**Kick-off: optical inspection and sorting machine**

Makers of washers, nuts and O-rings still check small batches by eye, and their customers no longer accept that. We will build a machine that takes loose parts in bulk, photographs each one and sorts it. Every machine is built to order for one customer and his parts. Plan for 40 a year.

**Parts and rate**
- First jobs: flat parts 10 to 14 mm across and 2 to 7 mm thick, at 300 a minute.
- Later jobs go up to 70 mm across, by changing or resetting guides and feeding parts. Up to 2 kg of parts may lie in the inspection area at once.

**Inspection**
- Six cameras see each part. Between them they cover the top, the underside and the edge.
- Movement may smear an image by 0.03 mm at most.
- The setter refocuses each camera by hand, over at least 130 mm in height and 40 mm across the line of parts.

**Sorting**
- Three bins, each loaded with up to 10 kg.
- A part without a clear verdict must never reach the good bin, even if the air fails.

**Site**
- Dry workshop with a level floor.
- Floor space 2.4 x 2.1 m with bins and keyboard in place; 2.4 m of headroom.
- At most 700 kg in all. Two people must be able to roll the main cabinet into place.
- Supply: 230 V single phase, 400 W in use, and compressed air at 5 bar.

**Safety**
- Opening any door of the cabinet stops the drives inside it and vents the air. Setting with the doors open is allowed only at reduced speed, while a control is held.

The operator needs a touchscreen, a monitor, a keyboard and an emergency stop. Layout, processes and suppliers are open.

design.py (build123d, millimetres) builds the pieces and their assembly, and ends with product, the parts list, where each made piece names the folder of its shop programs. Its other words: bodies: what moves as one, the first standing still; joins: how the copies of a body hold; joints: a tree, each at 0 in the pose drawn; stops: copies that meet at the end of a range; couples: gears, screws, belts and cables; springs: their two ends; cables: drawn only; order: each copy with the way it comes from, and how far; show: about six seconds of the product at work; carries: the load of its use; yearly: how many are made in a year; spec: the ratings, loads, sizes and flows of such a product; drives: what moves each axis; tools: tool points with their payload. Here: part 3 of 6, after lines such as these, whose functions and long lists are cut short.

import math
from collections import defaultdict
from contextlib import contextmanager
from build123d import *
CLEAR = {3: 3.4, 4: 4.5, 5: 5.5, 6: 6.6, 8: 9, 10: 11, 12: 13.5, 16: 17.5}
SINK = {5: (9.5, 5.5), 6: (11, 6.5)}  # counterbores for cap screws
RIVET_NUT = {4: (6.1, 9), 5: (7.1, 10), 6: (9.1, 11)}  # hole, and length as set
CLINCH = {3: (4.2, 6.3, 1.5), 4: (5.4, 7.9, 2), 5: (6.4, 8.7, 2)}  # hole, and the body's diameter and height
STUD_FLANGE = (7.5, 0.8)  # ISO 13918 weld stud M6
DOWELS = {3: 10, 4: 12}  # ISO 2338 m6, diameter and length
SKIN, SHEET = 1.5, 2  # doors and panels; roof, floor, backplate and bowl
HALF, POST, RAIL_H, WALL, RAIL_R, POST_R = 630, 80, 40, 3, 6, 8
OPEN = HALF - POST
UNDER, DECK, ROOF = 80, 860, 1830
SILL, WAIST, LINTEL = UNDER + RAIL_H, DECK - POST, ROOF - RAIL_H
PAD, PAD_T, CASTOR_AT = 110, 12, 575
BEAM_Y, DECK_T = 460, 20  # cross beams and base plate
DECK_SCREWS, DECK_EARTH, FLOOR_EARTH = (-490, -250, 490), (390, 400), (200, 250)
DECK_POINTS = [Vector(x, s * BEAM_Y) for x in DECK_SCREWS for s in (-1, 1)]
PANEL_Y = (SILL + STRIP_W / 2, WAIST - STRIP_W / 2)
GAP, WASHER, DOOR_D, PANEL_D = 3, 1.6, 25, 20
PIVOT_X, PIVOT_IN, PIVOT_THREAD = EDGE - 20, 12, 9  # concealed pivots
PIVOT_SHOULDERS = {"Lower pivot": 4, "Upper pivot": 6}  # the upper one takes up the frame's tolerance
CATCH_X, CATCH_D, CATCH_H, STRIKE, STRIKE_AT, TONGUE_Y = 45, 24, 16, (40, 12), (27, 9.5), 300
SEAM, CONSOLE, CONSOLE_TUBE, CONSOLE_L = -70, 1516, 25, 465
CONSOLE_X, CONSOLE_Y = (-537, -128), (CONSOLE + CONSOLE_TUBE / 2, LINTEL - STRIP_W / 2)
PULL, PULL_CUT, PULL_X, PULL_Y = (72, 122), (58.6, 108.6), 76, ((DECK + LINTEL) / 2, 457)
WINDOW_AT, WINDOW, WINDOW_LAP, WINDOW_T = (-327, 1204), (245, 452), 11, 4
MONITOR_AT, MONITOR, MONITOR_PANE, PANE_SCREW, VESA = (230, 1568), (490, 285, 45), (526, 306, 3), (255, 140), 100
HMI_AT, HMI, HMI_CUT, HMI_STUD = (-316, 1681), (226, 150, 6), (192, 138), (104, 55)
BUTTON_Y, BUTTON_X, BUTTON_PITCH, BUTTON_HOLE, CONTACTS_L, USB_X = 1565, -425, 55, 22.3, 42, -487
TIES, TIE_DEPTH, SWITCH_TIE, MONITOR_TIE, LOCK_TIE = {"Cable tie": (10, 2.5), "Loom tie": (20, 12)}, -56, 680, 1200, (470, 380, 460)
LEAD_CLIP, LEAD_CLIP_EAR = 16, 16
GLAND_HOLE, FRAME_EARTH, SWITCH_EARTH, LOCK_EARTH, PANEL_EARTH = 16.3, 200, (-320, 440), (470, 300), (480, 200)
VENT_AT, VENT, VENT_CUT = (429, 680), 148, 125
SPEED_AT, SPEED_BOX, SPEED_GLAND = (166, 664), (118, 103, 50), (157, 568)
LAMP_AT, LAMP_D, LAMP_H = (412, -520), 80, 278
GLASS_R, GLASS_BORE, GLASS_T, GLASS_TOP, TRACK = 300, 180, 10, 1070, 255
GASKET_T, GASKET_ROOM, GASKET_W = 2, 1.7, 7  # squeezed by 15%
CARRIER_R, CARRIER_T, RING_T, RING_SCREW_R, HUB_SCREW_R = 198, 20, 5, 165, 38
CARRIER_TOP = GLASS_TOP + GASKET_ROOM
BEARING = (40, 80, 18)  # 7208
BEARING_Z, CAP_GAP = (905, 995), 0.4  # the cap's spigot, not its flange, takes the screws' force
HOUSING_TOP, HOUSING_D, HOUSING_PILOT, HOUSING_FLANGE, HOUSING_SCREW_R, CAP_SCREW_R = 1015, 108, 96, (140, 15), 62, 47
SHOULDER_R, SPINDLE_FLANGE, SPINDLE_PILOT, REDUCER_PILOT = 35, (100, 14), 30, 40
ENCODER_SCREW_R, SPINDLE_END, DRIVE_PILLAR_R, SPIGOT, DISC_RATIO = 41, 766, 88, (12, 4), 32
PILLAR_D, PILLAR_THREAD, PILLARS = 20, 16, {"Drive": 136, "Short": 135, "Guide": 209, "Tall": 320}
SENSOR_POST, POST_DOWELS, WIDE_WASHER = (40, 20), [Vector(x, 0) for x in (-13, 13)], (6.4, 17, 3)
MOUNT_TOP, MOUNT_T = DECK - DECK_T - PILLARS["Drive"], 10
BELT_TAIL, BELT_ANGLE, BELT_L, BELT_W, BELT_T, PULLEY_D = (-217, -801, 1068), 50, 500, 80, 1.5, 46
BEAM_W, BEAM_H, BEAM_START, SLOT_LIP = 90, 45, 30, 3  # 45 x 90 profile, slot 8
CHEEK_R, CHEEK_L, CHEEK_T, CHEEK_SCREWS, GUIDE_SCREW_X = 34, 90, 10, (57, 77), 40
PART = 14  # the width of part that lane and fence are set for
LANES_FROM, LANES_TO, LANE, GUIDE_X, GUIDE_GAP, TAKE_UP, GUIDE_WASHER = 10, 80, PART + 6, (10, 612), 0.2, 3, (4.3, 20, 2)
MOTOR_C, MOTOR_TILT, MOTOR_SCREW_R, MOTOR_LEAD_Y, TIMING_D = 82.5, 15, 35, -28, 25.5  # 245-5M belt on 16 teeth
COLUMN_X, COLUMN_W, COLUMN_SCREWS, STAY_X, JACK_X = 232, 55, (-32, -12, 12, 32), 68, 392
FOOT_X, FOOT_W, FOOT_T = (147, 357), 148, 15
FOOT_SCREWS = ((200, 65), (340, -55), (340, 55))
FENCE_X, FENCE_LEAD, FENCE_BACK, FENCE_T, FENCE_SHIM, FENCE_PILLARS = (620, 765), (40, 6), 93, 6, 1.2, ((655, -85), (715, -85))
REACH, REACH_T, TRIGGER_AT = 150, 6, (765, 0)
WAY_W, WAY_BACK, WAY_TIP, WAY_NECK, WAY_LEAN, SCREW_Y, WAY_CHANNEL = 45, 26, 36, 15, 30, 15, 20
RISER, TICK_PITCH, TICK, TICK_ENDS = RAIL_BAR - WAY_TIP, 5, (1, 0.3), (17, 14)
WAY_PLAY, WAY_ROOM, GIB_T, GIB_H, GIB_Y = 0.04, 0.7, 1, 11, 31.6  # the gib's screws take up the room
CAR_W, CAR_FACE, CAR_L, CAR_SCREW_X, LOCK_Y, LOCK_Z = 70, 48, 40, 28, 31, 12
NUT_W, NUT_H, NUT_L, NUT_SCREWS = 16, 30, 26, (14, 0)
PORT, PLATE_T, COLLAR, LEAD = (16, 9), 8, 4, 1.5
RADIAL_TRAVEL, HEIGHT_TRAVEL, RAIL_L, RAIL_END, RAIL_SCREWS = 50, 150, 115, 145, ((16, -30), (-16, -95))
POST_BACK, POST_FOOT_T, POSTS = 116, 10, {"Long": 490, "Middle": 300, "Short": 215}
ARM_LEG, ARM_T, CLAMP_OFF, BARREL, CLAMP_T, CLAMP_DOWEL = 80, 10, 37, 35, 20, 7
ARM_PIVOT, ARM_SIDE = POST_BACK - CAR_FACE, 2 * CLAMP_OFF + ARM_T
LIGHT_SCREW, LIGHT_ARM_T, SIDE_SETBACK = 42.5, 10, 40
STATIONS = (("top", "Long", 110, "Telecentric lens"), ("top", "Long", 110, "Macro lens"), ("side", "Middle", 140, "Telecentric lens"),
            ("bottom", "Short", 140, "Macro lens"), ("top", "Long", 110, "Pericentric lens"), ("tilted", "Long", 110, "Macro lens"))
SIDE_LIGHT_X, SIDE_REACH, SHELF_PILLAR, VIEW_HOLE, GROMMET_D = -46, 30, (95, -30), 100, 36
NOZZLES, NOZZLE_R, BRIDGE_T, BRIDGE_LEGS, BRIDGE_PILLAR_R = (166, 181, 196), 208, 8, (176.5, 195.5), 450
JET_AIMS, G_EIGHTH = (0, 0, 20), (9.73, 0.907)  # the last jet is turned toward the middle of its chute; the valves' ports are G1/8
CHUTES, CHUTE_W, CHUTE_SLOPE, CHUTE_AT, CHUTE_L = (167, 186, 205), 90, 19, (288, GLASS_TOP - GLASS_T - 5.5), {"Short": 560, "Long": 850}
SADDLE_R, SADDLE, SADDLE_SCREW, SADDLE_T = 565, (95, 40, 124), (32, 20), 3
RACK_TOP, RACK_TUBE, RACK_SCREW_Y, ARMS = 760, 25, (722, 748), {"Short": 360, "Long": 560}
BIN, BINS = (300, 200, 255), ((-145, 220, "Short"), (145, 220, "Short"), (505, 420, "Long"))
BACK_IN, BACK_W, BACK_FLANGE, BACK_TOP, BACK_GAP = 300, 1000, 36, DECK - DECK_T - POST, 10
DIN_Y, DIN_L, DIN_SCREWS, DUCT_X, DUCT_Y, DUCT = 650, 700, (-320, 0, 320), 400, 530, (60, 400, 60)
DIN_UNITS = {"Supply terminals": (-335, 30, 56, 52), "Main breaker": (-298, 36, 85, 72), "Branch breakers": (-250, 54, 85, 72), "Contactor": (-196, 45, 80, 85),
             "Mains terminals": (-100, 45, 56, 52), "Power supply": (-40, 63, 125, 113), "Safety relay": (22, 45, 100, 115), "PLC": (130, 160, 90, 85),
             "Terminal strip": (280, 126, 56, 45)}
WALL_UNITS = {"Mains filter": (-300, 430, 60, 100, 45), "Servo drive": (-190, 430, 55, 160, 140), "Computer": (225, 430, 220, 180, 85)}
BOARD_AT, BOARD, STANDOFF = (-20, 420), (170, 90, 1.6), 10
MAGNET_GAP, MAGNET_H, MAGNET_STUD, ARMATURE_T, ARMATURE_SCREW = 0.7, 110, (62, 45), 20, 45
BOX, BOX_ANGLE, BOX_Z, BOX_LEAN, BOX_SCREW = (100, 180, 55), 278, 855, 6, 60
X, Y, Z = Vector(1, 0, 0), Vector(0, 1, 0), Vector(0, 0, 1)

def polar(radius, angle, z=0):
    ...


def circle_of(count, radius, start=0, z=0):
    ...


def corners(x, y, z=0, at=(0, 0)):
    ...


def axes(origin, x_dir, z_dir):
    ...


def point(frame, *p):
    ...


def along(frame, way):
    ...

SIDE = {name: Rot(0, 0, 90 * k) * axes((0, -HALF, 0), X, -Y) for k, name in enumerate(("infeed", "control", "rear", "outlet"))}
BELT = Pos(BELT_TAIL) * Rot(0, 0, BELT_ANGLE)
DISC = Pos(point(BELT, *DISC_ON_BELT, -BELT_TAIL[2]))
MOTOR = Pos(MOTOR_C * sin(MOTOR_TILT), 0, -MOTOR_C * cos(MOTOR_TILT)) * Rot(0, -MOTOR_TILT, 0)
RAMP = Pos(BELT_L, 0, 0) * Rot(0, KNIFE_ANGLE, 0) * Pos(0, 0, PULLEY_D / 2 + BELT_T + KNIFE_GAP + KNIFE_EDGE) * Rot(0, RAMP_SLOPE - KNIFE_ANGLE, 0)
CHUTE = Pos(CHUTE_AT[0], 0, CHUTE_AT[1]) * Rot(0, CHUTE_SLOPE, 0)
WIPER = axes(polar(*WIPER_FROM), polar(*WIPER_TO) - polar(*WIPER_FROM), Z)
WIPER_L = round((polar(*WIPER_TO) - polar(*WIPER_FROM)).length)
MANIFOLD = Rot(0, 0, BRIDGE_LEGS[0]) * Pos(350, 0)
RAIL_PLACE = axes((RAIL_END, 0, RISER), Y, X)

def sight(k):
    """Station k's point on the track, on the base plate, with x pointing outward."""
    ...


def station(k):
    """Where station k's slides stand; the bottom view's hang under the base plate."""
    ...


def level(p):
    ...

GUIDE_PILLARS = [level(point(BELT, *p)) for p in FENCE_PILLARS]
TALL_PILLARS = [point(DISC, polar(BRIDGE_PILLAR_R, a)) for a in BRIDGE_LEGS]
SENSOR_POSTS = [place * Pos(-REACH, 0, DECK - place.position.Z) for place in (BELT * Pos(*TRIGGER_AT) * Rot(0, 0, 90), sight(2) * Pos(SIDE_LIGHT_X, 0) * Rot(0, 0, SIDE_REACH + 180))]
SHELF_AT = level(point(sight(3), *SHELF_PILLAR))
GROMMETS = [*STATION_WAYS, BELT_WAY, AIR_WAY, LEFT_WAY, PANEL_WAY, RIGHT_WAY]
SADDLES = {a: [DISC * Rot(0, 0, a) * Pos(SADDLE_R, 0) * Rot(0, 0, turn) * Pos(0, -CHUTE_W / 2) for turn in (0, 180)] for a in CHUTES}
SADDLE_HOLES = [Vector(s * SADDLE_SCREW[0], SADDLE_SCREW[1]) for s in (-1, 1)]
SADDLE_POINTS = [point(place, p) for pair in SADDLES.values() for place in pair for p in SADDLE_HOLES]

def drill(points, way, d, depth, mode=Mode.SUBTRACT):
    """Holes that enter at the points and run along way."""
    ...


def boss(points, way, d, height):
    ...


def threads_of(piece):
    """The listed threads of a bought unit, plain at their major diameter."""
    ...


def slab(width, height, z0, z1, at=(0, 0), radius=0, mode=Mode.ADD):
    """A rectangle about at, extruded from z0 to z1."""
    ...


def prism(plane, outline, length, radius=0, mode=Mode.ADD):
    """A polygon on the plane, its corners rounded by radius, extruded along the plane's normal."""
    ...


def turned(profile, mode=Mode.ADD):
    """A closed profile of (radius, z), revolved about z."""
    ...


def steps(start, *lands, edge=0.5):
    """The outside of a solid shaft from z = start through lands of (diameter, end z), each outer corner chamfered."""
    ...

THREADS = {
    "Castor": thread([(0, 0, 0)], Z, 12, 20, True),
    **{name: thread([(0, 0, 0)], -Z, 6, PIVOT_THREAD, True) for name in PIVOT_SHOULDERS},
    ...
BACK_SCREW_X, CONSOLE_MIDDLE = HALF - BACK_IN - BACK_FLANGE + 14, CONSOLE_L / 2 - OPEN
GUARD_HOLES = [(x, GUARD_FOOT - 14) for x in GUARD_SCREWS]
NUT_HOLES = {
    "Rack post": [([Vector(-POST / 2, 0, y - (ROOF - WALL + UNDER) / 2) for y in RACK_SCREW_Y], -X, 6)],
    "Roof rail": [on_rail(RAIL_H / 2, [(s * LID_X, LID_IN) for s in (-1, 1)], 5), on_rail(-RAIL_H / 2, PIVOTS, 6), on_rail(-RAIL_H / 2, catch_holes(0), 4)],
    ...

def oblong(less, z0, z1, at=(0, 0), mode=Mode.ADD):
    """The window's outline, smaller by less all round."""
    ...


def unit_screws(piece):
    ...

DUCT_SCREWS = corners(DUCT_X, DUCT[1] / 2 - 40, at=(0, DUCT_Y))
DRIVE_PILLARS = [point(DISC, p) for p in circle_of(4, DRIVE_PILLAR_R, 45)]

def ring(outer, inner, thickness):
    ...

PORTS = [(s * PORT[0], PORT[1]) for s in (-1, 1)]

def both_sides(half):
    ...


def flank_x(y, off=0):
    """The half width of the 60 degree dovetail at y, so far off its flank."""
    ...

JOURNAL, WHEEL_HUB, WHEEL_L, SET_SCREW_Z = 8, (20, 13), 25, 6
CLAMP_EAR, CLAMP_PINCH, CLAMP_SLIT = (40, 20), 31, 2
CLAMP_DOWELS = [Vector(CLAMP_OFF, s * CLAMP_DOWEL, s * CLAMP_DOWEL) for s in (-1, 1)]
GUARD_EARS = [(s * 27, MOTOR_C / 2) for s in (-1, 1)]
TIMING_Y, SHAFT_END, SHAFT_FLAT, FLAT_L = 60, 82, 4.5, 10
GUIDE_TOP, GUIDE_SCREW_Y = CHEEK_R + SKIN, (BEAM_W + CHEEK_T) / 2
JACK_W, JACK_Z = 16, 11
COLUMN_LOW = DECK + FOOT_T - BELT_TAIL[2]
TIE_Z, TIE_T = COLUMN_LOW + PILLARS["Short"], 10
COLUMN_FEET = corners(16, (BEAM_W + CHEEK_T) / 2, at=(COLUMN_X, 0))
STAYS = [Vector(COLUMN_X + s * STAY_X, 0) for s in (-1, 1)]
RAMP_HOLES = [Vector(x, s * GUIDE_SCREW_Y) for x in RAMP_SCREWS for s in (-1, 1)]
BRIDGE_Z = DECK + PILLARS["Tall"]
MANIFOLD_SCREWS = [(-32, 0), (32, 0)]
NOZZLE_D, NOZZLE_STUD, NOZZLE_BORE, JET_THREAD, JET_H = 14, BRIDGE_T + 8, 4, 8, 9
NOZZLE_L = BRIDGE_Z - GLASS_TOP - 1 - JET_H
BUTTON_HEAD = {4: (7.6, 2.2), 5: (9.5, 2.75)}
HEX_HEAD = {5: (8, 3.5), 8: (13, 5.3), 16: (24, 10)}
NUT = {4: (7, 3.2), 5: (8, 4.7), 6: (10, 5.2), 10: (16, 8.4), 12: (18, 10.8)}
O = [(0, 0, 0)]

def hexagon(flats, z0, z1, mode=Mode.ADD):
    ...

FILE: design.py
def make_button_screw(size, length):
    head, height = BUTTON_HEAD[size]
    with BuildPart() as screw:
        turned([(0, -length), (size / 2, -length), (size / 2, 0), (head / 2, 0), (head / 2, 0.4), (0.42 * head, height / 2), (0.22 * head, height), (0, height)])
        hexagon(0.6 * size, 0.6, height, Mode.SUBTRACT)
    return screw.part


def make_nut(size, height=None):
    with BuildPart() as nut:
        hexagon(NUT[size][0], 0, height or NUT[size][1])
        drill(O, Z, size, size)
    return nut.part


def make_lock_nut(size, height):
    flats, body = NUT[size]
    with BuildPart() as nut:
        add(make_nut(size))
        turned([(size / 2, body), (0.47 * flats, body), (0.4 * flats, height), (size / 2, height)])
    return nut.part


def make_clinch_nut(size):
    hole, body, height = CLINCH[size]
    return round_unit("Clinch nut", -0.9, (hole, 0), (body, height), bore=size, edge=0.1)


def make_rivet_nut(size):
    """Flush with the wall; its countersunk rim and the bulge behind the wall are left off"""
    hole, length = RIVET_NUT[size]
    return round_unit(f"Rivet nut M{size}", -length, (hole + 0.02, 0), edge=0.2)


def make_weld_stud():
    return round_unit("Weld stud", -0.03, STUD_FLANGE, edge=0.05)  # it melts into the sheet


def make_stud(size, length):
    with BuildPart() as stud:
        turned(steps(-length, (size, 0)))
    return stud.part


def make_dowel(d):
    return round_unit("Dowel", 0, (d + 0.01, DOWELS[d]), edge=d / 10)


def make_ring(bore, outside, width):
    with BuildPart() as piece:
        ring(outside / 2, bore / 2, width)
    return piece.part


def make_bolt(size, length):
    with BuildPart() as bolt:
        turned(steps(-length, (size, 0)))
        hexagon(HEX_HEAD[size][0], 0, HEX_HEAD[size][1])
    return bolt.part


def round_unit(piece, start, *lands, bore=0, edge=0.5):
    """A bought unit that is round, with its listed threads."""
    with BuildPart() as unit:
        turned(steps(start, *lands, edge=edge))
        if piece in THREADS:
            threads_of(piece)
        if bore:
            drill([(0, 0, start)], Z, bore, 2 * (lands[-1][1] - start))
    return unit.part


def square_unit(piece, width, height, z0, z1, radius=2):
    """A bought unit that is a plain case, with its listed threads."""
    with BuildPart() as unit:
        slab(width, height, z0, z1, radius=radius)
        if piece in THREADS:
            threads_of(piece)
    return unit.part


# ---------------------------------------------------------------- bought units: cabinet
CASTOR_R, CASTOR_TRAIL = 27, 22


def make_castor():
    axle = CASTOR_R - (UNDER - PAD_T)
    with BuildPart() as fork:
        boss(O, -Z, 66, 12)
        for y in (-21, 24):
            prism(Plane.XZ.offset(y), [(-24, -8), (24, -8), (CASTOR_TRAIL + 16, axle - 11), (CASTOR_TRAIL - 14, axle - 11)], -3, 3)
        boss([(CASTOR_TRAIL, -27, axle)], Y, 10, 54)
        threads_of("Castor")
    return fork.part


def make_castor_wheel():
    return round_unit("Castor wheel", -20, (2 * CASTOR_R, 20), bore=10.1, edge=4)


def make_pivot_screw(piece):
    shoulder = PIVOT_SHOULDERS[piece]
    with BuildPart() as screw:
        turned(steps(-PIVOT_THREAD, (6, 0), (8, shoulder), (13, shoulder + 4.5), edge=0.2))
        hexagon(4, shoulder + 1.5, shoulder + 4.5, Mode.SUBTRACT)
    return screw.part


def make_catch():
    with BuildPart() as catch:
        slab(2 * CATCH_X + 20, CATCH_D, 0, CATCH_H, radius=2)
        drill([(s * CATCH_X, 0) for s in (-1, 1)], Z, CLEAR[4], CATCH_H)
    return catch.part


def snap_in(width, height, depth):
    """A case behind z = 0 whose barbs catch behind a skin."""
    slab(width, height, -depth, 0)
    for s in (-1, 1):
        prism(Plane.XZ.offset(-height / 4), [(s * width / 2, -SKIN - 0.05), (s * (width / 2 + 0.8), -SKIN - 0.05), (s * width / 2, -6)], height / 2)


def make_pull():
    width, height = (v - 0.6 for v in PULL_CUT)
    with BuildPart() as pull:
        slab(*PULL, 0, 3, radius=6)
        chamfer(pull.edges().group_by(Axis.Z)[-1], 1.5)
        snap_in(width, height, 22)
        slab(width - 3, height - 3, -20.5, 0, mode=Mode.SUBTRACT)
        slab(40, 92, 0, 3, radius=4, mode=Mode.SUBTRACT)
    return pull.part


def make_vent():
    with BuildPart() as vent:
        slab(VENT, VENT, 0, 10, radius=5)
        chamfer(vent.edges().group_by(Axis.Z)[-1], 4)
        snap_in(VENT_CUT - 0.6, VENT_CUT - 0.6, 45)
        slab(VENT_CUT - 4, VENT_CUT - 4, -43, 0, mode=Mode.SUBTRACT)
        drill([(0, 0, -43)], -Z, 112, 2)
        with BuildSketch():
            with GridLocations(0, 9, 1, 12):
                Rectangle(104, 4)
        extrude(amount=10, mode=Mode.SUBTRACT)
    return vent.part


PANE_Z = -SKIN / 2 - WINDOW_T / 2


def make_window_gasket():
    with BuildPart() as gasket:
        oblong(0, -7, 6)
        oblong(2 * WINDOW_LAP + 9, -7, 6, mode=Mode.SUBTRACT)
        fillet(gasket.edges().group_by(Axis.Z)[-1], 3.5)
        oblong(-1, -SKIN, 0, mode=Mode.SUBTRACT)
        oblong(WINDOW_LAP, -SKIN, 0)
        oblong(2 * WINDOW_LAP, PANE_Z, PANE_Z + WINDOW_T, mode=Mode.SUBTRACT)
    return gasket.part


HMI_GLASS, MONITOR_GLASS = (167, 94), (MONITOR[0] - 14, MONITOR[1] - 18)


def make_touchscreen():
    with BuildPart() as screen:
        slab(*HMI[:2], 0, HMI[2], radius=5)
        chamfer(screen.edges().group_by(Axis.Z)[-1], 1.5)
        slab(HMI_CUT[0] - 2, HMI_CUT[1] - 2, -38, 0, radius=2)
        slab(*HMI_GLASS, HMI[2] - 2, HMI[2], mode=Mode.SUBTRACT)
        threads_of("Touchscreen")
    return screen.part


def make_monitor():
    with BuildPart() as monitor:
        slab(*MONITOR[:2], -18, -2, radius=3)
        slab(320, 200, -MONITOR[2], -18, radius=12)
        slab(*MONITOR_GLASS, -4, -2, mode=Mode.SUBTRACT)
        threads_of("Monitor")
    return monitor.part


def contacts(piece):
    """The threaded neck of a 22 mm unit, and its contacts, which pass the hole and the nut."""
    threads_of(piece)
    boss(O, -Z, 19, CONTACTS_L)


def make_push_button(piece):
    with BuildPart() as button:
        turned(steps(0, (30, 9), (23, 13), edge=1))
        contacts(piece)
    return button.part


def make_selector():
    with BuildPart() as switch:
        turned(steps(0, (30, 9), (24, 12), edge=1))
        slab(7, 24, 12, 26, radius=2)
        contacts("Selector")
    return switch.part


def make_key_selector():
    with BuildPart() as switch:
        turned(steps(0, (30, 9), (22, 14), edge=1))
        slab(3, 20, 14, 30, radius=1)
        contacts("Key selector")
    return switch.part


LEGEND_T = 1


def make_legend_plate():
    with BuildPart() as plate:
        slab(30, 48, 0, LEGEND_T, (0, 9), 3)
        drill(O, Z, BUTTON_HOLE, LEGEND_T)
    return plate.part


def make_stop_button():
    with BuildPart() as button:
        turned(steps(0, (30, 10), (22, 24), (42, 38), edge=1))
        fillet(button.edges().group_by(Axis.Z)[-1], 3)
        contacts("Stop button")
    return button.part


def make_isolator_knob():
    with BuildPart() as knob:
        turned(steps(0, (42, 10), edge=1))
        slab(44, 12, 10, 28, radius=4)
    return knob.part


def make_cam_lock():
    with BuildPart() as lock:
        turned(steps(0, (28, 4), (18, 7), edge=1))
        slab(2, 10, 2, 7, mode=Mode.SUBTRACT)
        threads_of("Cam lock")
        boss([(0, 0, -14)], -Z, 18, 26)
        drill([(0, 0, -10)], -Z, 12.1, 30)
    return lock.part


def make_lock_cam():
    """Turned down, it hooks behind the door's catch"""
    hook = DOOR_D + CATCH_D + 1
    with BuildPart() as cam:
        boss([(0, 0, -10.5)], -Z, 12, hook - 10.5)
        slab(40, 18, -hook - 2.5, -hook, (11, 0), 4)
    return cam.part


def make_gland():
    with BuildPart() as gland:
        hexagon(20, 0, 5)
        turned(steps(5, (21, 24), edge=2))
        threads_of("Gland")
        drill([(0, 0, -8)], Z, 10, 32)
    return gland.part


def make_grommet(wall):
    return round_unit("Grommet", -wall - 2, (GROMMET_D + 0.1, 0), (GROMMET_D + 8, 2), bore=GROMMET_D - 6, edge=0.5)

def make_belt_controller():
    with BuildPart() as box:
        slab(*SPEED_BOX[:2], 0, SPEED_BOX[2], radius=4)
        slab(36, 18, SPEED_BOX[2] - 1, SPEED_BOX[2], (-30, 24), mode=Mode.SUBTRACT)
        boss([(-28, -2, SPEED_BOX[2])], Z, 16, 9)
        boss([(x, -24, SPEED_BOX[2]) for x in (-40, -16)], Z, 9, 2)
        drill(corners(SPEED_BOX[0] / 2 - 7, SPEED_BOX[1] / 2 - 7, SPEED_BOX[2]), -Z, 5, 1)
        threads_of("Belt controller")
    return box.part


def make_air_set():
    """Shut-off, filter-regulator with gauge, pressure switch and dump valve; G1/4 inlet at the left, 8 mm tube out at the right."""
    with BuildPart() as unit:
        slab(90, 44, 0, 56, (10, 20), 4)
        slab(30, 26, 0, 13, (0, 45))
        boss([(0, 42, 30), (38, 42, 30)], Y, 28, 30)
        boss([(0, -2, 30)], -Y, 38, 62)
        boss([(0, -64, 30)], -Y, 10, 12)
        boss([(0, 20, 56)], Z, 40, 18)
        boss([(-52, 20, 30)], X, 16, 118)
        threads_of("Air set")
    return unit.part


LAMP_LENS = 120


def make_lamp_base():
    top = LAMP_H - LAMP_LENS
    with BuildPart() as base:
        add(round_unit("Lamp base", 0, (62, 12), (36, 45), (46, 68), (36, top - 46), (LAMP_D + 2, top), edge=2))
        boss([(-27, 0, 56)], X, 18, 54)  # the stem's knuckle
    return base.part


def make_lamp_lens():
    with BuildPart() as lens:
        boss(O, Z, LAMP_D, LAMP_LENS)
        fillet(lens.edges().group_by(Axis.Z)[-1], 10)
        turned([(LAMP_D / 2, 44), (LAMP_D / 2 - 1, 45), (LAMP_D / 2, 46)], Mode.SUBTRACT)  # the seam between its two tiers
    return lens.part


def make_keyboard():
    with BuildPart() as keyboard:
        slab(440, 135, 0, 13, radius=6)
        with BuildSketch(Plane.XY.offset(13)):
            Rectangle(22 * 19, 6 * 19)
        extrude(amount=4)
        with BuildSketch(Plane.XY.offset(13)):
            with GridLocations(19, 0, 21, 1):
                Rectangle(3, 6 * 19)
        extrude(amount=4, mode=Mode.SUBTRACT)
        with BuildSketch(Plane.XY.offset(13)):
            with GridLocations(0, 19, 1, 5):
                Rectangle(22 * 19, 3)
        extrude(amount=4, mode=Mode.SUBTRACT)
    return keyboard.part


def make_mouse():
    with BuildPart() as mouse:
        slab(62, 110, 0, 38, radius=29)
        fillet(mouse.edges().group_by(Axis.Z)[-1], 24)
    return mouse.part


def make_bin():
    """Hangs by its rim; z = 0 is the rim's underside."""
    with BuildPart() as tub:
        for less, mode in ((0, Mode.ADD), (5, Mode.SUBTRACT)):
            with BuildSketch(Plane.XY.offset(less / 2 - BIN[2])):
                RectangleRounded(BIN[0] - 26 - less, BIN[1] - 26 - less, 20 - less / 2)
            with BuildSketch(Plane.XY.offset(4)):
                RectangleRounded(BIN[0] - 2 - less, BIN[1] - 2 - less, 20 - less / 2)
            loft(mode=mode)
            if not less:
                slab(BIN[0] + 20, BIN[1] + 24, 0, 4, radius=24)
    return tub.part


def make_din_rail():
    """EN 60715, 35 x 7.5."""
    with BuildPart() as bar:
        prism(Plane.YZ.offset(-DIN_L / 2), both_sides([(12.5, 1), (12.5, 7.5), (17.5, 7.5), (17.5, 6.5), (13.5, 6.5), (13.5, 0)]), DIN_L)
        drill([(x, 0) for x in DIN_SCREWS], Z, CLEAR[4], 1)
    return bar.part


def make_din_unit(piece):
    """Its foot snaps over the rail's lips; its terminals stand on the two shoulders."""
    _, width, height, depth = DIN_UNITS[piece]
    half, shoulder = height / 2, depth - 18
    with BuildPart() as unit:
        prism(Plane.YZ.offset(-width / 2), both_sides([(17.6, 7.5), (17.6, 6.45), (17, 6.45), (17, 6), (18, 4), (19, 4), (19, 24), (21, 24), (21, 4),
                                                       (half, 4), (half, shoulder), (half - 16, shoulder), (half - 16, depth)]), width)
        with BuildSketch(Plane.XY.offset(shoulder)):
            with GridLocations(9, height - 16, int(width / 9), 2):
                Circle(2.5)
        extrude(amount=-4, mode=Mode.SUBTRACT)
    return unit.part


def make_wall_unit(piece):
    x, y, width, height, depth = WALL_UNITS[piece]
    with BuildPart() as unit:
        slab(width, height, 0, depth, radius=2)
        slab(width, height + 28, 0, 2)
        drill([p - Vector(x, y) for p in unit_screws(piece)], Z, CLEAR[4], 2)
        with BuildSketch(Plane.XY.offset(depth)):
            with GridLocations(10, 0, int(width / 10) - 1, 1):
                Rectangle(4, height - 30)
        extrude(amount=-6, mode=Mode.SUBTRACT)
    return unit.part


def make_duct():
    with BuildPart() as duct:
        slab(*DUCT[:2], 0, DUCT[2])
        slab(DUCT[0] - 4, DUCT[1], 2, DUCT[2], mode=Mode.SUBTRACT)
        with BuildSketch(Plane.XY.offset(15)):
            with GridLocations(0, 25, 1, 15):
                Rectangle(DUCT[0], 10)
        extrude(amount=DUCT[2], mode=Mode.SUBTRACT)
        slab(DUCT[0], 85, 15, DUCT[2], (0, 12.5), mode=Mode.SUBTRACT)
        drill([(0, p.Y - DUCT_Y) for p in DUCT_SCREWS[:2]], Z, CLEAR[4], 2)
    return duct.part


def make_cable_clip():
    with BuildPart() as clip:
        slab(28, 56, -3, 0, radius=3)
        slab(8, 48, -50, -3)
        slab(8, 42, -47, -22, mode=Mode.SUBTRACT)
        boss(O, -Z, 14, 14)
        drill(O, -Z, 8, 1)
        threads_of("Cable clip")
    return clip.part


def tie_height(piece):
    return TIES[piece][0] / 2 + TIES[piece][1] + 0.5


def make_tie(piece):
    """A tie on its base; the cables run along x."""
    loop, base = TIES[piece]
    with BuildPart() as tie:
        slab(20, 20, 0, base)
        boss([(-2.5, 0, tie_height(piece))], X, loop + 2.4, 5)
        drill([(-2.5, 0, tie_height(piece))], X, loop, 5)
        if piece in THREADS:
            drill(O, Z, 8, 1)
            threads_of(piece)
    return tie.part


def make_lead_clip():
    """The leads run along x."""
    with BuildPart() as clip:
        slab(14, LEAD_CLIP_EAR + 7, 0, SKIN, (0, (LEAD_CLIP_EAR + 7) / 2))
        boss([(-7, 0, LEAD_CLIP / 2 + 0.2)], X, LEAD_CLIP, 14)
        drill([(-7, 0, LEAD_CLIP / 2 + 0.2)], X, LEAD_CLIP - 2 * SKIN, 14)
        drill([(0, LEAD_CLIP_EAR)], Z, CLEAR[5], SKIN)
    return clip.part


def make_tube_plug(width, wall):
    with BuildPart() as plug:
        slab(RACK_TUBE, width, 0, 3, radius=wall + 2)
        slab(RACK_TUBE - 2 * wall + 0.04, width - 2 * wall + 0.04, -12, 0, radius=2)
    return plug.part


def make_earth_lug():
    with BuildPart() as lug:
        ring(6, 3.2, 1)
        slab(6, 16, 0, 5, (0, 13.5), 1)
    return lug.part


def make_board_spacer():
    return make_ring(3.2, 6, STANDOFF)


# ---------------------------------------------------------------- bought units: drives and optics
def make_locknut():
    with BuildPart() as nut:
        turned(steps(0, (58, 7), (50, 9)))
        with PolarLocations(29, 4):
            Box(5, 6, 18, mode=Mode.SUBTRACT)
        threads_of("Locknut")
    return nut.part


def make_encoder():
    with BuildPart() as encoder:
        turned(steps(-35, (62, -3), (92, 0)))
        drill(O, -Z, 30.2, 35)
        drill(circle_of(2, ENCODER_SCREW_R), -Z, CLEAR[4], 3)
    return encoder.part


def make_coupling():
    with BuildPart() as coupling:
        turned(steps(0, (66, 28), *[(d, 30 + 2 * k) for k, d in enumerate((52, 64) * 6 + (52,))], (66, 82), edge=0.4))
        drill(O, Z, 14, 29)
        drill([(0, 0, 82)], -Z, 20, 29)
    return coupling.part


REDUCER_L, SERVO_FLANGE = 95, 7


def make_reducer_case():
    with BuildPart() as case:
        turned(steps(-REDUCER_L, (60, 0), (REDUCER_PILOT - 0.03, 3)))
        slab(60, 60, -REDUCER_L, -65, radius=3)
        drill([(0, 0, 3)], -Z, 14.2, 40)
        drill([(0, 0, -REDUCER_L)], Z, 26.2, 62)
        drill([(0, 0, -REDUCER_L)], Z, 50, 4)
        threads_of("Reducer case")
    return case.part


def make_reducer_input():
    with BuildPart() as sun:
        turned(steps(5 - REDUCER_L, (26, -33.5)))
        drill([(0, 0, -REDUCER_L)], Z, 14, 34)
    return sun.part


def make_servo_stator():
    with BuildPart() as stator:
        turned(steps(-105, (52, -82), (58, 0), (49.97, 3)))
        slab(60, 60, -SERVO_FLANGE, 0, radius=3)
        slab(18, 22, -98, -58, (35, 0), 2)
        drill([(0, 0, 3)], -Z, 14.2, 60)
        drill(circle_of(4, 35, 45), -Z, CLEAR[5], SERVO_FLANGE)
    return stator.part


def make_lead_screw(piece):
    with BuildPart() as screw:
        turned(steps(-COLLAR, (16, 0), (JOURNAL - 0.04, 30), edge=0.3))
        threads_of(piece)
        slab(2, 8, PLATE_T + 2, 30, (4.5, 0), mode=Mode.SUBTRACT)
    return screw.part


def make_lens(piece, front, length):
    """The clamp grips its barrel about z = 0; it looks along -z."""
    with BuildPart() as lens:
        turned([(0, 2 - length), (front / 2 - 4, 2 - length), (front / 2 - 4, -length), (front / 2, -length), (front / 2, -50), (BARREL / 2, -26),
                (BARREL / 2, 30), (0, 30)])
        threads_of(piece)
    return lens.part


def make_camera():
    with BuildPart() as camera:
        turned(steps(0, (28, 12)))
        slab(29, 29, 12, 54, radius=2)
        slab(16, 14, 54, 62, (0, 5))
        boss([(0, -8.5, 54)], Z, 10, 8)  # the trigger's socket
        threads_of("Camera")
    return camera.part


MOTOR_L = 110


def make_belt_motor():
    with BuildPart() as motor:
        slab(60, 60, -40, 0, radius=2)
        prism(Plane.XY.offset(-MOTOR_L), both_sides([(20, -30), (30, -20), (30, 20), (20, 30)]), MOTOR_L - 40, 2)
        slab(14, 20, 12 - MOTOR_L, 36 - MOTOR_L, (-36, 0), 2)
        boss(O, Z, 19.9, 2)
        drill([(0, 0, 2)], -Z, 10.1, 30)
        threads_of("Belt motor")
    return motor.part


def make_motor_shaft():
    end = SHAFT_END - BEAM_W / 2
    with BuildPart() as shaft:
        turned(steps(-28, (9.98, end)))
        slab(4, 12, end - FLAT_L, end, (SHAFT_FLAT + 2, 0), mode=Mode.SUBTRACT)
    return shaft.part


def make_timing_pulley():
    return round_unit("Timing pulley", 0, (30, 1.5), (TIMING_D, 12.5), (30, 14), (20, 22), bore=10, edge=0.3)


def make_loop(distance, diameter, thickness, width):
    """An endless belt about two wheels on the x axis."""
    with BuildPart() as belt:
        with BuildSketch():
            SlotCenterPoint((distance / 2, 0), (distance, 0), diameter + 2 * thickness)
            SlotCenterPoint((distance / 2, 0), (distance, 0), diameter, mode=Mode.SUBTRACT)
        extrude(amount=width / 2, both=True)
    return belt.part


def make_valve():
    with BuildPart() as valve:
        slab(24, 24, 0, 26, radius=2)
        slab(30, 24, 26, 56, (3, 0), 3)
        boss([(12, 0, 16)], X, 12, 14)
        threads_of("Valve")
        drill(O, Z, 4, 18)
        drill([(26, 0, 16)], -X, 4, 27)
    return valve.part


def make_jet():
    with BuildPart() as jet:
        hexagon(10, -JET_H, 0)
        threads_of("Jet")
        drill([(0, 0, 5)], -Z, 2.5, JET_H + 3.5)
        drill([(0, 0, 3 - JET_H)], X, 2, 6)
    return jet.part


def make_manifold():
    with BuildPart() as block:
        slab(76, 22, 0, 18, radius=3)
        boss([(x, 0, 18) for x in (-18, 0, 18)], Z, 12, 10)
        boss([(0, -11, 9)], -Y, 14, 12)
        drill(MANIFOLD_SCREWS, Z, CLEAR[4], 18)
    return block.part


def make_wiper():
    low = GLASS_TOP + 0.3 - BRIDGE_Z
    with BuildPart() as brush:
        slab(50, 10, low + 30, 0, (30, 0))
        slab(WIPER_L, 10, low + 22, low + 34, (WIPER_L / 2, 0))
        slab(WIPER_L - 2, 4, low, low + 22, (WIPER_L / 2 + 1, 0))
        threads_of("Wiper")
    return brush.part


# ---------------------------------------------------------------- bought units: feeder
def make_levelling_foot():
    with BuildPart() as foot:
        turned([(0, 0), (35, 0), (35, 7), (14, 20), (9, 24), (0, 24)])
        threads_of("Levelling foot")
    return foot.part


def make_feeder_magnet():
    with BuildPart() as magnet:
        slab(2 * MAGNET_STUD[0] + 26, 2 * MAGNET_STUD[1] + 26, 0, 8, radius=8)
        slab(120, 50, 8, MAGNET_H)
        slab(84, 92, 36, MAGNET_H - 12, radius=14)
        drill(corners(*MAGNET_STUD), Z, CLEAR[10], 8)
    return magnet.part


def make_feeder_controller():
    with BuildPart() as box:
        slab(*BOX[:2], 0, BOX[2], radius=3)
        slab(38, 90, BOX[2], BOX[2] + 1, (28, 30))
        boss([(28, 6, BOX[2])], Z, 18, 14)
        slab(12, 18, BOX[2], BOX[2] + 5, (22, 58))
        boss([(-BOX[0] / 2, 58, BOX[2] / 2)], -X, 16, 5)
        boss([(x, -BOX[1] / 2, BOX[2] / 2) for x in (-26, 22)], -Y, 15, 18)
        boss([(38, -BOX[1] / 2, BOX[2] / 2)], -Y, 10, 18)
        threads_of("Feeder controller")
    return box.part


# ---------------------------------------------------------------- where each copy goes, in the order of assembly
AT, BODIES, JOINS, GROUPS, OPEN_STEPS = defaultdict(list), defaultdict(list, frame=[]), [], [], [[]]
JOINTS, STOPS, COUPLES, SPRINGS, HERE = [], [], [], [], Location()


def copy_of(piece, place, body="frame"):
    AT[piece].append(place)
    BODIES[body].append(name := f"{piece}-{len(AT[piece])}")
    return name


def step(names, way, travel, path=None, **words):
    if path:
        words["path"] = [[round(v, 6) for v in move] for move in path]
    OPEN_STEPS[-1].append({"put": names, **(words or {"from": [round(v, 6) for v in way], "travel": travel})})


def put(piece, place, way=Z, travel=60, body="frame", join=None, to=(), **words):
    """One copy, which comes from way in its own axes and may be joined to others."""
    name = copy_of(piece, place, body)
    step([name], along(place, way), travel, **words)
    JOINS.extend([name, other, join] for other in to)
    return name


def put_unit(parts, way=Z, travel=60):
    """The parts (piece, place, body) of one bought unit."""
    names = [copy_of(*part) for part in parts]
    step(names, along(parts[0][1], way), travel)
    return names


def fasten(piece, frame, points, out=Z, body="frame", travel=None, path=None):
    """Screws or nuts at the frame's points, with their heads toward out."""
    names = [copy_of(piece, frame * Plane(Vector(p), z_dir=out).location, body) for p in points]
    step(names, along(frame, out), travel or (int(piece.rpartition("x")[2]) + 4 if "x" in piece else 25), path)
    return names


def set_nuts(piece, frame, points, out, into, join="press"):
    """Rivet nuts, clinch nuts or bushes, set from out into that copy."""
    JOINS.extend([name, into, join] for name in fasten(piece, frame, points, out, travel=14))


def earth_stud(place, on, body="frame"):
    """A stud of its own for an earth wire."""
    JOINS.append([on, put("Weld stud", place, Z, 15, body), "weld"])
    place *= Pos(0, 0, STUD_FLANGE[1])
    put("Earth lug", place, Z, 15, body)
    fasten("Nut M6", place, [(0, 0, 1)], body=body, travel=15)
    return place


def screwed_lug(place):
    """An earth wire's lug on a tapped hole of its own, whose seat is masked."""
    put("Earth lug", place)
    fasten("Screw M6x12", place, [(0, 0, 1)])
    return place


def on_stud(piece, place, on, body="frame", turn=Location()):
    """A cable holder that is screwed on a weld stud."""
    JOINS.append([on, put("Weld stud", place, Z, 15, body), "weld"])
    put(piece, place * turn, along(turn.inverse(), Z), 15, body)


def dowel(d, frame, points, out, into, body="frame"):
    """Pins that are pressed 7 deep into that copy."""
    JOINS.extend([name, into, "press"] for name in fasten(f"Dowel {d}", frame, [Vector(p) - out * 7 for p in points], out, body, 12))


def behind(side, at):
    """A place on the back of a door or panel, with z pointing into the cabinet."""
    return side * Pos(*at, -SKIN) * Rot(0, 180, 0)


@contextmanager
def bench(name, way, travel, path=None):
    """What is built aside, and then comes from way."""
    OPEN_STEPS.append([])
    yield
    GROUPS.append({"group": name, "steps": OPEN_STEPS.pop()})
    step(["@" + name], way, travel, path)


def joint(name, kind, on, frame, axis=Z, **words):
    JOINTS.append({"name": name, "type": kind, "on": on, "moves": name, "at": list(frame.position), "axis": list(along(frame, axis)), **words})


def starts(piece, z=0):
    return [Vector(t["from"]) + Z * z for t in THREADS[piece]]


FLIP = Rot(180, 0, 0)

# The frame is MIG-welded in a jig, all round each sawn end, and then coated.
POST_NAMES = [put("Rack post" if p.X < 0 else "Post", Pos(p), Z) for p in (point(side, POST / 2 - HALF, (UNDER + ROOF - WALL) / 2, -POST / 2) for side in SIDE.values())]
RAILS = {}
for k, (name, side) in enumerate(SIDE.items()):
    kinds = {"infeed": ("Base rail", "Infeed rail"), "control": ("Sill rail", "Control rail"), "rear": ("Sill rail", "Rear rail"), "outlet": ("Base rail", "Waist rail")}[name]
    RAILS[name] = [put(kind, side * Pos(0, y, -POST / 2), Z, 100, join="weld", to=(POST_NAMES[k], POST_NAMES[(k + 1) % 4]))
                   for kind, y in zip((*kinds, "Roof rail"), (SILL - RAIL_H / 2, WAIST + POST / 2, LINTEL + RAIL_H / 2))]
for s in (-1, 1):
    put("Floor beam", Pos(0, s * BEAM_Y, SILL - RAIL_H / 2), -Z, join="weld", to=(RAILS["control"][0], RAILS["outlet"][0]))
    put("Cross beam", Pos(0, s * BEAM_Y, BACK_TOP + POST / 2), Z, 120, join="weld", to=(RAILS["control"][1], RAILS["outlet"][1]))
for name, side in zip(POST_NAMES, SIDE.values()):
    put("Post cap", Pos(level(point(side, POST / 2 - HALF, 0, -POST / 2))) * Pos(0, 0, ROOF - WALL), join="weld", to=[name])
    put("Castor pad", Pos(level(point(side, -CASTOR_AT, 0, CASTOR_AT - HALF))) * Pos(0, 0, UNDER - PAD_T), -Z, join="weld", to=[name])
for name in ("infeed", "outlet"):
    for y, bar in zip(PANEL_Y, RAILS[name]):
        put("Panel strip", SIDE[name] * Pos(0, y, -SKIN), join="weld", to=[bar])
FRONT = SIDE["control"]
put("Console strip", FRONT * Pos(sum(CONSOLE_X) / 2, CONSOLE_Y[1], -SKIN), join="weld", to=[RAILS["control"][2]])
put("Console rail", FRONT * Pos(CONSOLE_MIDDLE, CONSOLE_Y[0], -SKIN - CONSOLE_TUBE / 2), join="weld", to=[POST_NAMES[1]])
EARTHS = {"frame": earth_stud(FRONT * axes((OPEN, FRAME_EARTH, TIE_DEPTH), Y, -X), POST_NAMES[2])}
for piece, rows in NUT_HOLES.items():
    for k, place in enumerate(AT[piece], 1):
        for points, out, size in rows:
            set_nuts(f"Rivet nut M{size}", place, points, out, f"{piece}-{k}", "crimp")
for s, y, name in zip((-1, 1), (SWITCH_TIE, MONITOR_TIE), POST_NAMES[1:]):
    on_stud("Loom tie", FRONT * axes((s * OPEN, y, TIE_DEPTH), Y, -X * s), name)
put("Cable tie", FRONT * axes((OPEN, LOCK_TIE[2], TIE_DEPTH), Y, -X), Z, 20, join="glue", to=[POST_NAMES[2]])
for p in corners(CASTOR_AT, CASTOR_AT, UNDER - PAD_T):
    place = Pos(p) * Rot(0, 0, 90 if p.Y < 0 else -90)
    put_unit([("Castor", place, "frame"), ("Castor wheel", place * Pos(CASTOR_TRAIL, 0, CASTOR_R - p.Z) * Rot(90, 0, 0), "frame")], -Z, 30)
TOP, BOTTOM = Pos(0, 0, DECK), Pos(0, 0, DECK - DECK_T)
plate = put("Base plate", TOP, Z, 100)
fasten("Screw M6x25", TOP * Pos(0, 0, -SINK[6][1]), DECK_POINTS)
EARTHS["base plate"] = screwed_lug(BOTTOM * Pos(*DECK_EARTH, 0) * FLIP)
for p in GROMMETS:
    put("Grommet", TOP * Pos(p), join="press", to=[plate])

# Spindle, encoder and drive. All set screws, the strikes' one-way screws, and the screws that turn with the disc or sit on the feeder, go in with threadlocker.
with bench("spindle", Z, 120):
    put("Housing", DISC * TOP)
    rings = []
    for z in BEARING_Z:
        if rings:
            put("Bearing spacer", DISC * Pos(0, 0, BEARING_Z[0] + BEARING[2]), Z, 120)
        rings.append(put_unit([("Spindle bearing outer", DISC * Pos(0, 0, z), "frame"), ("Spindle bearing inner", DISC * Pos(0, 0, z), "disc")], Z, 120)[1])
    put("Bearing cap", DISC * Pos(0, 0, HOUSING_TOP))
    fasten("Screw M5x16", DISC, circle_of(4, CAP_SCREW_R, 45, HOUSING_TOP + 8))
    spindle = put("Spindle", DISC, Z, 240, "disc", "press", rings[1:])
    put("Locknut", DISC * Pos(0, 0, BEARING_Z[0] - 9), -Z, 120, "disc")
fasten("Screw M6x30", DISC * TOP, circle_of(6, HOUSING_SCREW_R, 0, HOUSING_FLANGE[1]))
JOINS.append([put_unit([("Encoder", DISC * BOTTOM, "frame"), ("Encoder hub", DISC * BOTTOM, "disc")], -Z, 90)[1], spindle, "clamp"])
fasten("Screw M4x10", DISC * BOTTOM, circle_of(2, ENCODER_SCREW_R, 0, -3), -Z)
coupling = put("Coupling", DISC * Pos(0, 0, MOUNT_TOP + 7), -Z, 60, "disc", "clamp", [spindle])
for p in DRIVE_PILLARS:
    put("Drive pillar", Pos(p) * Pos(0, 0, MOUNT_TOP), -Z)
fasten("Wide washer M6", TOP, DRIVE_PILLARS)
fasten("Screw M6x30", TOP * Pos(0, 0, WIDE_WASHER[2]), DRIVE_PILLARS)
REDUCER = DISC * Pos(0, 0, MOUNT_TOP - MOUNT_T)
SERVO = REDUCER * Pos(0, 0, -REDUCER_L)
with bench("disc drive", -Z, 60):
    put("Drive mount", DISC * Pos(0, 0, MOUNT_TOP))
    _, output, sun = put_unit([("Reducer case", REDUCER, "frame"), ("Reducer output", REDUCER, "disc"), ("Reducer input", REDUCER, "servo rotor")], -Z)
    fasten("Screw M5x16", REDUCER, circle_of(4, 26, 45, MOUNT_T))
    JOINS.append([put_unit([("Servo stator", SERVO, "frame"), ("Servo rotor", SERVO, "servo rotor")], -Z)[1], sun, "clamp"])
    fasten("Screw M5x16", SERVO, circle_of(4, 35, 45, -SERVO_FLANGE), -Z)
JOINS.append([coupling, output, "clamp"])
fasten("Wide washer M6", REDUCER, circle_of(4, DRIVE_PILLAR_R, 45), -Z)
fasten("Screw M6x20", REDUCER, circle_of(4, DRIVE_PILLAR_R, 45, -WIDE_WASHER[2]), -Z)
joint("disc", "hinge", "frame", DISC * TOP)
joint("servo rotor", "hinge", "frame", SERVO)
COUPLES.append({"follows": "servo rotor", "drive": "disc", "ratio": DISC_RATIO, "between": [sun, output], "unit": True})

# Pillars, and the bottom view's light, which goes under the glass
for piece, points in (("Guide pillar", GUIDE_PILLARS), ("Short pillar", [SHELF_AT])):
    for p in points:
        put(piece, TOP * Pos(p))
    fasten("Screw M6x30", BOTTOM, points, -Z)
SHELF = sight(3) * Pos(0, 0, PILLARS["Short"])
with bench("bottom light", Z, 60):
    put("Light shelf", SHELF)
    put("Ring light", SHELF * Pos(0, 0, REACH_T))
    fasten("Screw M4x12", SHELF, starts("Ring light"), -Z)
fasten("Screw M6x16", SHELF, [(*SHELF_PILLAR, REACH_T)])

# Chutes, whose tongues go under the glass
OUTLET = SIDE["outlet"]
put("Outlet guard", OUTLET, Y)
fasten("Button screw M5x12", OUTLET, [(x, DECK + SHEET, -depth) for x, depth in GUARD_HOLES], Y, travel=200)
for angle, kind in zip(CHUTES, ("Short", "Short", "Long")):
    with bench(f"chute at {angle}", Z, 200):
        trough = put(kind + " chute", DISC * Rot(0, 0, angle) * CHUTE)
        for place in SADDLES[angle]:
            saddle = put("Chute saddle", TOP * place, -Y, 50, join="weld", to=[trough])  # spot welds
            set_nuts("Clinch nut M5", TOP * place * Pos(0, 0, SADDLE_T), SADDLE_HOLES, Z, saddle)
fasten("Screw M5x25", BOTTOM, SADDLE_POINTS, -Z)

# Carrier and glass
put("Carrier", DISC * Pos(0, 0, CARRIER_TOP), body="disc")
fasten("Screw M6x25", DISC, circle_of(6, HUB_SCREW_R, 0, CARRIER_TOP - SINK[6][1]), body="disc")
put("Glass gasket", DISC * Pos(0, 0, GLASS_TOP - GLASS_T - GASKET_ROOM), body="disc")
put("Glass", DISC * Pos(0, 0, GLASS_TOP - GLASS_T), body="disc")
put("Glass gasket", DISC * Pos(0, 0, GLASS_TOP), body="disc")
put("Clamp ring", DISC * Pos(0, 0, CARRIER_TOP), body="disc")
fasten("Button screw M5x16", DISC, circle_of(8, RING_SCREW_R, 0, CARRIER_TOP + RING_T), body="disc")


def slide(name, frame, on, guide, screw, hand, travel, left):
    """Fits a carriage with its lead screw into the way at frame; left is its travel toward the handwheel."""
    shaft, car, turner = frame * Pos(0, SCREW_Y, 0), frame * Pos(0, 0, -COLLAR - left - CAR_L / 2), name + " screw"
    with bench(name, along(frame, Z), travel + CAR_L + 30):
        put("Carriage", car, body=name)
        gib = put("Gib", car * axes((-flank_x(GIB_Y), GIB_Y, 0), Z, -polar(1, WAY_LEAN)), body=name, path=[along(car, X) * 9, along(car, Z) * 2 * CAR_L])
        nut = put("Lead nut", car, -Y, 30, name)
        fasten("Screw M5x16", car, [(0, CAR_FACE - SINK[5][1], z) for z in NUT_SCREWS], Y, name)
        lead = put(screw, shaft, Z, travel + CAR_L + 20, turner)
        stop = put("Stop nut", shaft * Pos(0, 0, -COLLAR - travel - NUT_L) * FLIP, Z, 20, turner)
    put("End plate", frame, body=on)
    fasten("Screw M5x20", frame * Pos(0, 0, PLATE_T), PORTS, body=on)
    put(hand, shaft * Pos(0, 0, PLATE_T + 0.1), Z, 30, turner)
    fasten("Set screw M4x6", shaft, [(9.5, 0, PLATE_T + 0.1 + SET_SCREW_Z)], X, turner)
    fasten("Set screw M5x16", car, [(-flank_x(LOCK_Y + 2, GIB_T) - 16, LOCK_Y, -LOCK_Z)], -X, name)
    fasten("Lock screw", car, [(-flank_x(LOCK_Y + 2.5, GIB_T) - 20, LOCK_Y, LOCK_Z)], -X, name)
    joint(name, "slide", on, car, range=[left - travel, left], holds_by=[gib, guide])
    joint(turner, "hinge", on, shaft, -Z, range=[(left - travel) * 360 / LEAD, left * 360 / LEAD], holds_by=[lead, nut])
    COUPLES.append({"follows": name, "drive": turner, "ratio": LEAD / 360, "between": [nut, lead]})
    STOPS.extend([{"joint": name, "at": left, "between": [nut, lead]}, {"joint": name, "at": left - travel, "between": [nut, stop]}])
    return car


# The six stations are built on the bench, and pushed in from the rim, but the bottom view's from below.
TILT = round(math.degrees(math.atan2(2 * ARM_PIVOT - ARM_T, DECK + RISER + CAR_FACE + POST_FOOT_T + POSTS["Long"] - COLLAR - 110 - CAR_L / 2 - GLASS_TOP)))
UPRIGHTS, CAMERAS, LIGHTS = [], [], {3: SHELF * Pos(0, 0, REACH_T)}
for k, (view, post, left, lens) in enumerate(STATIONS):
    here, radial, height = station(k), f"station {k + 1} radial", f"station {k + 1} height"
    foot = here * axes((POST_BACK, 0, RISER + CAR_FACE + POST_FOOT_T), Y, Z)
    upright = foot * Pos(0, 0, POSTS[post])
    with bench(f"station {k + 1}", along(here, Z if view == "bottom" else X), 130):
        car = slide(radial, here * RAIL_PLACE, "frame", put("Slide rail", here * RAIL_PLACE), "Radial screw", "Knob", RADIAL_TRAVEL, RADIAL_TRAVEL / 2)
        with bench(f"station {k + 1} post", along(here, Z), 30):
            column = put(post + " post", upright, body=radial)
            put("Post foot", foot, -Z, body=radial)
            fasten("Screw M5x16", foot * Pos(0, 0, SINK[5][1] - POST_FOOT_T), PORTS, -Z, radial)
        fasten("Screw M5x30", car, [(s * CAR_SCREW_X, WAY_BACK + WAY_PLAY, 0) for s in (-1, 1)], -Y, radial)
        if view == "top":
            under = lens == "Telecentric lens"
            arm = foot * Pos(0, 0, (GLASS_TOP - 60 if under else GLASS_TOP + 80) - foot.position.Z)
            put("Light arm", arm, Z, POSTS[post], radial)
            fasten("Lock screw", arm, [(-flank_x(LOCK_Y + 2.5) - 20, LOCK_Y, LIGHT_ARM_T / 2)], -X, radial)
            LIGHTS[k] = arm * Pos(0, POST_BACK, 0) * (Pos(0, 0, LIGHT_ARM_T) if under else Rot(0, 180, 0))
            put("Backlight" if under else "Ring light", LIGHTS[k], body=radial)
            fasten("Screw M4x16", LIGHTS[k], starts("Ring light", -LIGHT_ARM_T), -Z, radial)
        car = slide(height, upright, radial, column, "Height screw", "Handwheel", HEIGHT_TRAVEL, left)
        inward = view in ("top", "bottom")
        arm = car * Pos(CLAMP_OFF + ARM_T, CAR_FACE, 0) * (Rot(0, 180, 0) if inward else Pos(0, ARM_T, 0) * Rot(0, 0, 180))
        put("Camera arm", arm, Y if inward else -Y, 70, height)
        fasten("Screw M5x30", car, [(s * CAR_SCREW_X, WAY_BACK + WAY_PLAY, 0) for s in (-1, 1)], -Y, height)
        pivot = CAR_FACE + (ARM_PIVOT if inward else ARM_T - ARM_PIVOT)
        clamp = car * (Pos(0, pivot, 0) if view == "top" else Pos(ARM_SIDE, pivot, 0) * Rot({"side": 90, "tilted": TILT}.get(view, 0), 0, 0) * Rot(0, 0, 180))
        with bench(f"station {k + 1} lens clamp", along(clamp, -X), 20):
            holder = put("Lens clamp", clamp, body=height)
            if view != "tilted":
                dowel(3, clamp, CLAMP_DOWELS, X, holder, height)
        fasten("Screw M8x25", clamp, [(CLAMP_OFF + ARM_T, 0, 0)], X, height)
        put(lens, clamp, -Z, 46, height, "clamp", [holder])
        fasten("Screw M5x20", clamp, [(-CLAMP_PINCH, CLAMP_EAR[1] / 2, 0)], Y, height)
        CAMERAS.append(clamp * Pos(0, 0, 30))
        put("Camera", CAMERAS[-1], Z, 20, height)
        if view == "tilted":
            LIGHTS[k] = clamp * Pos(0, 0, -70)
            put("Spot ring", LIGHTS[k], -Z, 20, height)
    UPRIGHTS.append(upright)
    fasten("Screw M5x30", here * RAIL_PLACE, [(x, -RISER - DECK_T, z) for x, z in RAIL_SCREWS], -Y)

# Infeed belt
WHEELS = {"belt": BELT * axes((0, 0, 0), X, Y), "head pulley": BELT * axes((BELT_L, 0, 0), X, Y)}
MOTOR_PLACE = BELT * MOTOR * axes((0, BEAM_W / 2, 0), -X, Y)


def flank(s, x, out=0):
    return BELT * axes((x, s * (BEAM_W / 2 + out), 0), X, Y * s)


with bench("belt stand", Z, 60):
    put("Belt foot", BELT * Pos(0, 0, COLUMN_LOW - FOOT_T))
    for p in STAYS:
        put("Short pillar", BELT * Pos(p) * Pos(0, 0, COLUMN_LOW))
    for s in (-1, 1):
        put("Belt column", BELT * axes((COLUMN_X, s * (BEAM_W + CHEEK_T) / 2, 0), X, -Y), Y)
    for size, points in ((5, COLUMN_FEET), (6, STAYS)):
        fasten(f"Screw M{size}x20", BELT * Pos(0, 0, COLUMN_LOW - FOOT_T + SINK[size][1]), points, -Z)
    tie = put("Belt tie", BELT * Pos(COLUMN_X, 0, TIE_Z), Z, 100)
    for x in (-STAY_X, STAY_X):
        put("Cable tie", BELT * Pos(COLUMN_X + x, MOTOR_LEAD_Y, TIE_Z + TIE_T), join="glue", to=[tie])
    fasten("Screw M6x20", BELT * Pos(0, 0, TIE_Z + TIE_T), STAYS)
    for s in (-1, 1):
        fasten("Screw M5x20", BELT, [(COLUMN_X, s * (BEAM_W / 2 + CHEEK_T), TIE_Z + TIE_T / 2)], Y * s)
fasten("Screw M6x25", BELT * Pos(0, 0, COLUMN_LOW), FOOT_SCREWS, travel=260)

with bench("belt", Z, 70):
    put("Belt beam", BELT * Pos(BELT_L / 2, 0, 0))
    middle, rollers = sum(CHEEK_SCREWS) / 2, {}
    for s in (-1, 1):
        for x in (COLUMN_X + sum(COLUMN_SCREWS[2:]) / 2, COLUMN_X + sum(COLUMN_SCREWS[:2]) / 2, middle):
            put("Double slot nut", flank(s, x, -SLOT_LIP), -X, x)
        put("Slot nut", flank(s, JACK_X, -SLOT_LIP), X, BELT_L - JACK_X)
        put("Double slot nut", flank(s, BELT_L - middle, -SLOT_LIP), X, middle)
    for s in (1, -1):
        if s < 0:
            for body, piece in (("belt", "Drive pulley"), ("head pulley", "Head pulley")):
                with bench(piece.lower(), along(BELT, -Y), 50):
                    rollers[body] = put(piece, WHEELS[body], body=body)
                    for turn in (HERE, FLIP):
                        seat = WHEELS[body] * turn * Pos(0, 0, BEAM_W / 2)
                        JOINS.append([put_unit([("Pulley bearing outer", seat, "frame"), ("Pulley bearing inner", seat, body)], Z, 45)[1], rollers[body], "press"])
            put("Belt", BELT * Rot(90, 0, 0), Z, 100)  # the head pulley is drawn back along its slots for this
        for x, way in ((0, X), (BELT_L, -X)):
            cheek = BELT * axes((x, s * BEAM_W / 2, 0), way, -Y * s)
            put((("Belt cheek", "Head cheek"), ("Motor cheek", "Far head cheek"))[s > 0][x > 0], cheek, -Z, 30)
            fasten("Screw M6x20", cheek, [(u, 0, -CHEEK_T) for u in CHEEK_SCREWS], -Z)
        block = BELT * axes((JACK_X, s * (BEAM_W + CHEEK_T) / 2, 0), X, -Y)
        with bench(f"jack {'far' if s > 0 else 'near'}", along(BELT, Y * s), 30):
            put("Jack block", block)
            fasten("Bolt M5x30", block, [(BELT_L - CHEEK_L - JACK_X - 30, JACK_Z, 0)], -X)
            fasten("Nut M5", block, [(JACK_W / 2, JACK_Z, 0)], X)
        fasten("Screw M6x20", flank(s, JACK_X, CHEEK_T), O)
    put_unit([("Belt motor", MOTOR_PLACE, "frame"), ("Motor shaft", MOTOR_PLACE, "belt motor")], -Z, 50)
    fasten("Washer M4", MOTOR_PLACE, circle_of(4, MOTOR_SCREW_R, 45, CHEEK_T))
    fasten("Screw M4x16", MOTOR_PLACE, circle_of(4, MOTOR_SCREW_R, 45, CHEEK_T + 0.8))
    timing = []
    for body, place in (("belt", WHEELS["belt"] * Pos(0, 0, TIMING_Y)), ("belt motor", MOTOR_PLACE * Pos(0, 0, TIMING_Y - BEAM_W / 2))):
        timing.append(put("Timing pulley", place, Z, 30, body))
        fasten("Set screw M4x6", place, [(SHAFT_FLAT + 6, 0, 18)], X, body)
    put("Timing belt", MOTOR_PLACE * Pos(0, 0, TIMING_Y + 7 - BEAM_W / 2) * Rot(0, 0, 90), in_place="wound")  # endless: it goes on together with its two pulleys
    put("Belt guard", MOTOR_PLACE * Pos(0, 0, CHEEK_T))
    fasten("Screw M4x12", MOTOR_PLACE * Pos(0, 0, CHEEK_T + 4), GUARD_EARS)
    put("Ramp", BELT * RAMP)
    fasten("Button screw M4x8", BELT * RAMP, RAMP_HOLES)
    for s, piece in ((-1, "Side guide"), (1, "Far side guide")):
        put(piece, BELT * Pos(0, s * LANE / 2, GUIDE_TOP))
        fasten("Wide washer M4", BELT, [(GUIDE_SCREW_X, s * GUIDE_SCREW_Y, GUIDE_TOP)])
        fasten("Button screw M4x10", BELT, [(GUIDE_SCREW_X, s * GUIDE_SCREW_Y, GUIDE_TOP + GUIDE_WASHER[2]), (BELT_L - GUIDE_SCREW_X, s * GUIDE_SCREW_Y, GUIDE_TOP)])
for s in (-1, 1):
    fasten("Screw M6x20", flank(s, COLUMN_X, CHEEK_T), [(x, 0) for x in COLUMN_SCREWS])
for body, place in (*WHEELS.items(), ("belt motor", MOTOR_PLACE)):
    joint(body, "hinge", "frame", place)
COUPLES += [{"follows": "head pulley", "drive": "belt", "between": [rollers["head pulley"], rollers["belt"]], "belt": "Belt-1"},
            {"follows": "belt motor", "drive": "belt", "between": timing[::-1], "belt": "Timing belt-1"}]
FENCE_Z = DECK + PILLARS["Guide"] + FENCE_SHIM
fasten("Fence shim", Pos(0, 0, FENCE_Z - FENCE_SHIM), GUIDE_PILLARS)
put("Fence", BELT * Pos(0, -PART / 2, FENCE_Z - BELT_TAIL[2]))
fasten("Wide washer M6", Pos(0, 0, FENCE_Z + FENCE_T), GUIDE_PILLARS)
fasten("Screw M6x20", Pos(0, 0, FENCE_Z + FENCE_T + WIDE_WASHER[2]), GUIDE_PILLARS)

# Trigger, side light and ejectors
TRIGGER = SENSOR_POSTS[0] * Pos(REACH, 0, PILLARS["Tall"] + REACH_T)
LIGHTS[2] = sight(2) * Pos(SIDE_LIGHT_X, 0, PILLARS["Tall"])
for post, name in zip(SENSOR_POSTS, ("trigger", "side light")):
    with bench(name + " post", Z, 30):
        bar = put("Sensor post", post)
        for z, out in ((0, -Z), (PILLARS["Tall"], Z)):
            dowel(4, post * Pos(0, 0, z), POST_DOWELS, out, bar)
    fasten("Screw M6x30", post, [(0, 0, -DECK_T)], -Z)
    with bench(name, Z, 130):
        put("Reach arm", post * Pos(0, 0, PILLARS["Tall"]))
        if name == "trigger":
            put("Trigger sensor", TRIGGER)
            fasten("Screw M4x12", TRIGGER, starts("Trigger sensor", -REACH_T), -Z)
        else:
            put("Side light", LIGHTS[2], -Z)
            fasten("Screw M4x12", LIGHTS[2], starts("Side light", REACH_T))
    fasten("Screw M6x16", post, [(0, 0, PILLARS["Tall"] + REACH_T)])
for p in TALL_PILLARS:
    put("Tall pillar", TOP * Pos(p))
fasten("Screw M6x30", BOTTOM, TALL_PILLARS, -Z)
BRIDGE = DISC * Pos(0, 0, BRIDGE_Z)
VALVES = [BRIDGE * Rot(0, 0, a) * Pos(NOZZLE_R, 0, BRIDGE_T) for a in NOZZLES]
with bench("ejectors", Z, 130):
    put("Bridge", BRIDGE)
    for place, aim in zip(VALVES, JET_AIMS):
        put("Nozzle", place * Pos(0, 0, -BRIDGE_T), -Z, 25)
        put("Jet", place * Pos(0, 0, -BRIDGE_T - NOZZLE_L) * Rot(0, 0, aim), -Z, 15)
        put("Valve", place, Z, 25)
    put("Wiper", BRIDGE * WIPER, -Z)
    fasten("Screw M4x16", BRIDGE * WIPER, starts("Wiper", BRIDGE_T))
    put("Manifold", BRIDGE * MANIFOLD * Pos(0, 0, BRIDGE_T))
    fasten("Screw M4x25", BRIDGE * MANIFOLD * Pos(0, 0, BRIDGE_T + 18), MANIFOLD_SCREWS)
fasten("Screw M6x20", Pos(0, 0, BRIDGE_Z + BRIDGE_T), TALL_PILLARS)

# Floor and backplate
sheet = put("Floor", Pos(0, 0, SILL), path=[Z * 10, X * 2 * HALF])
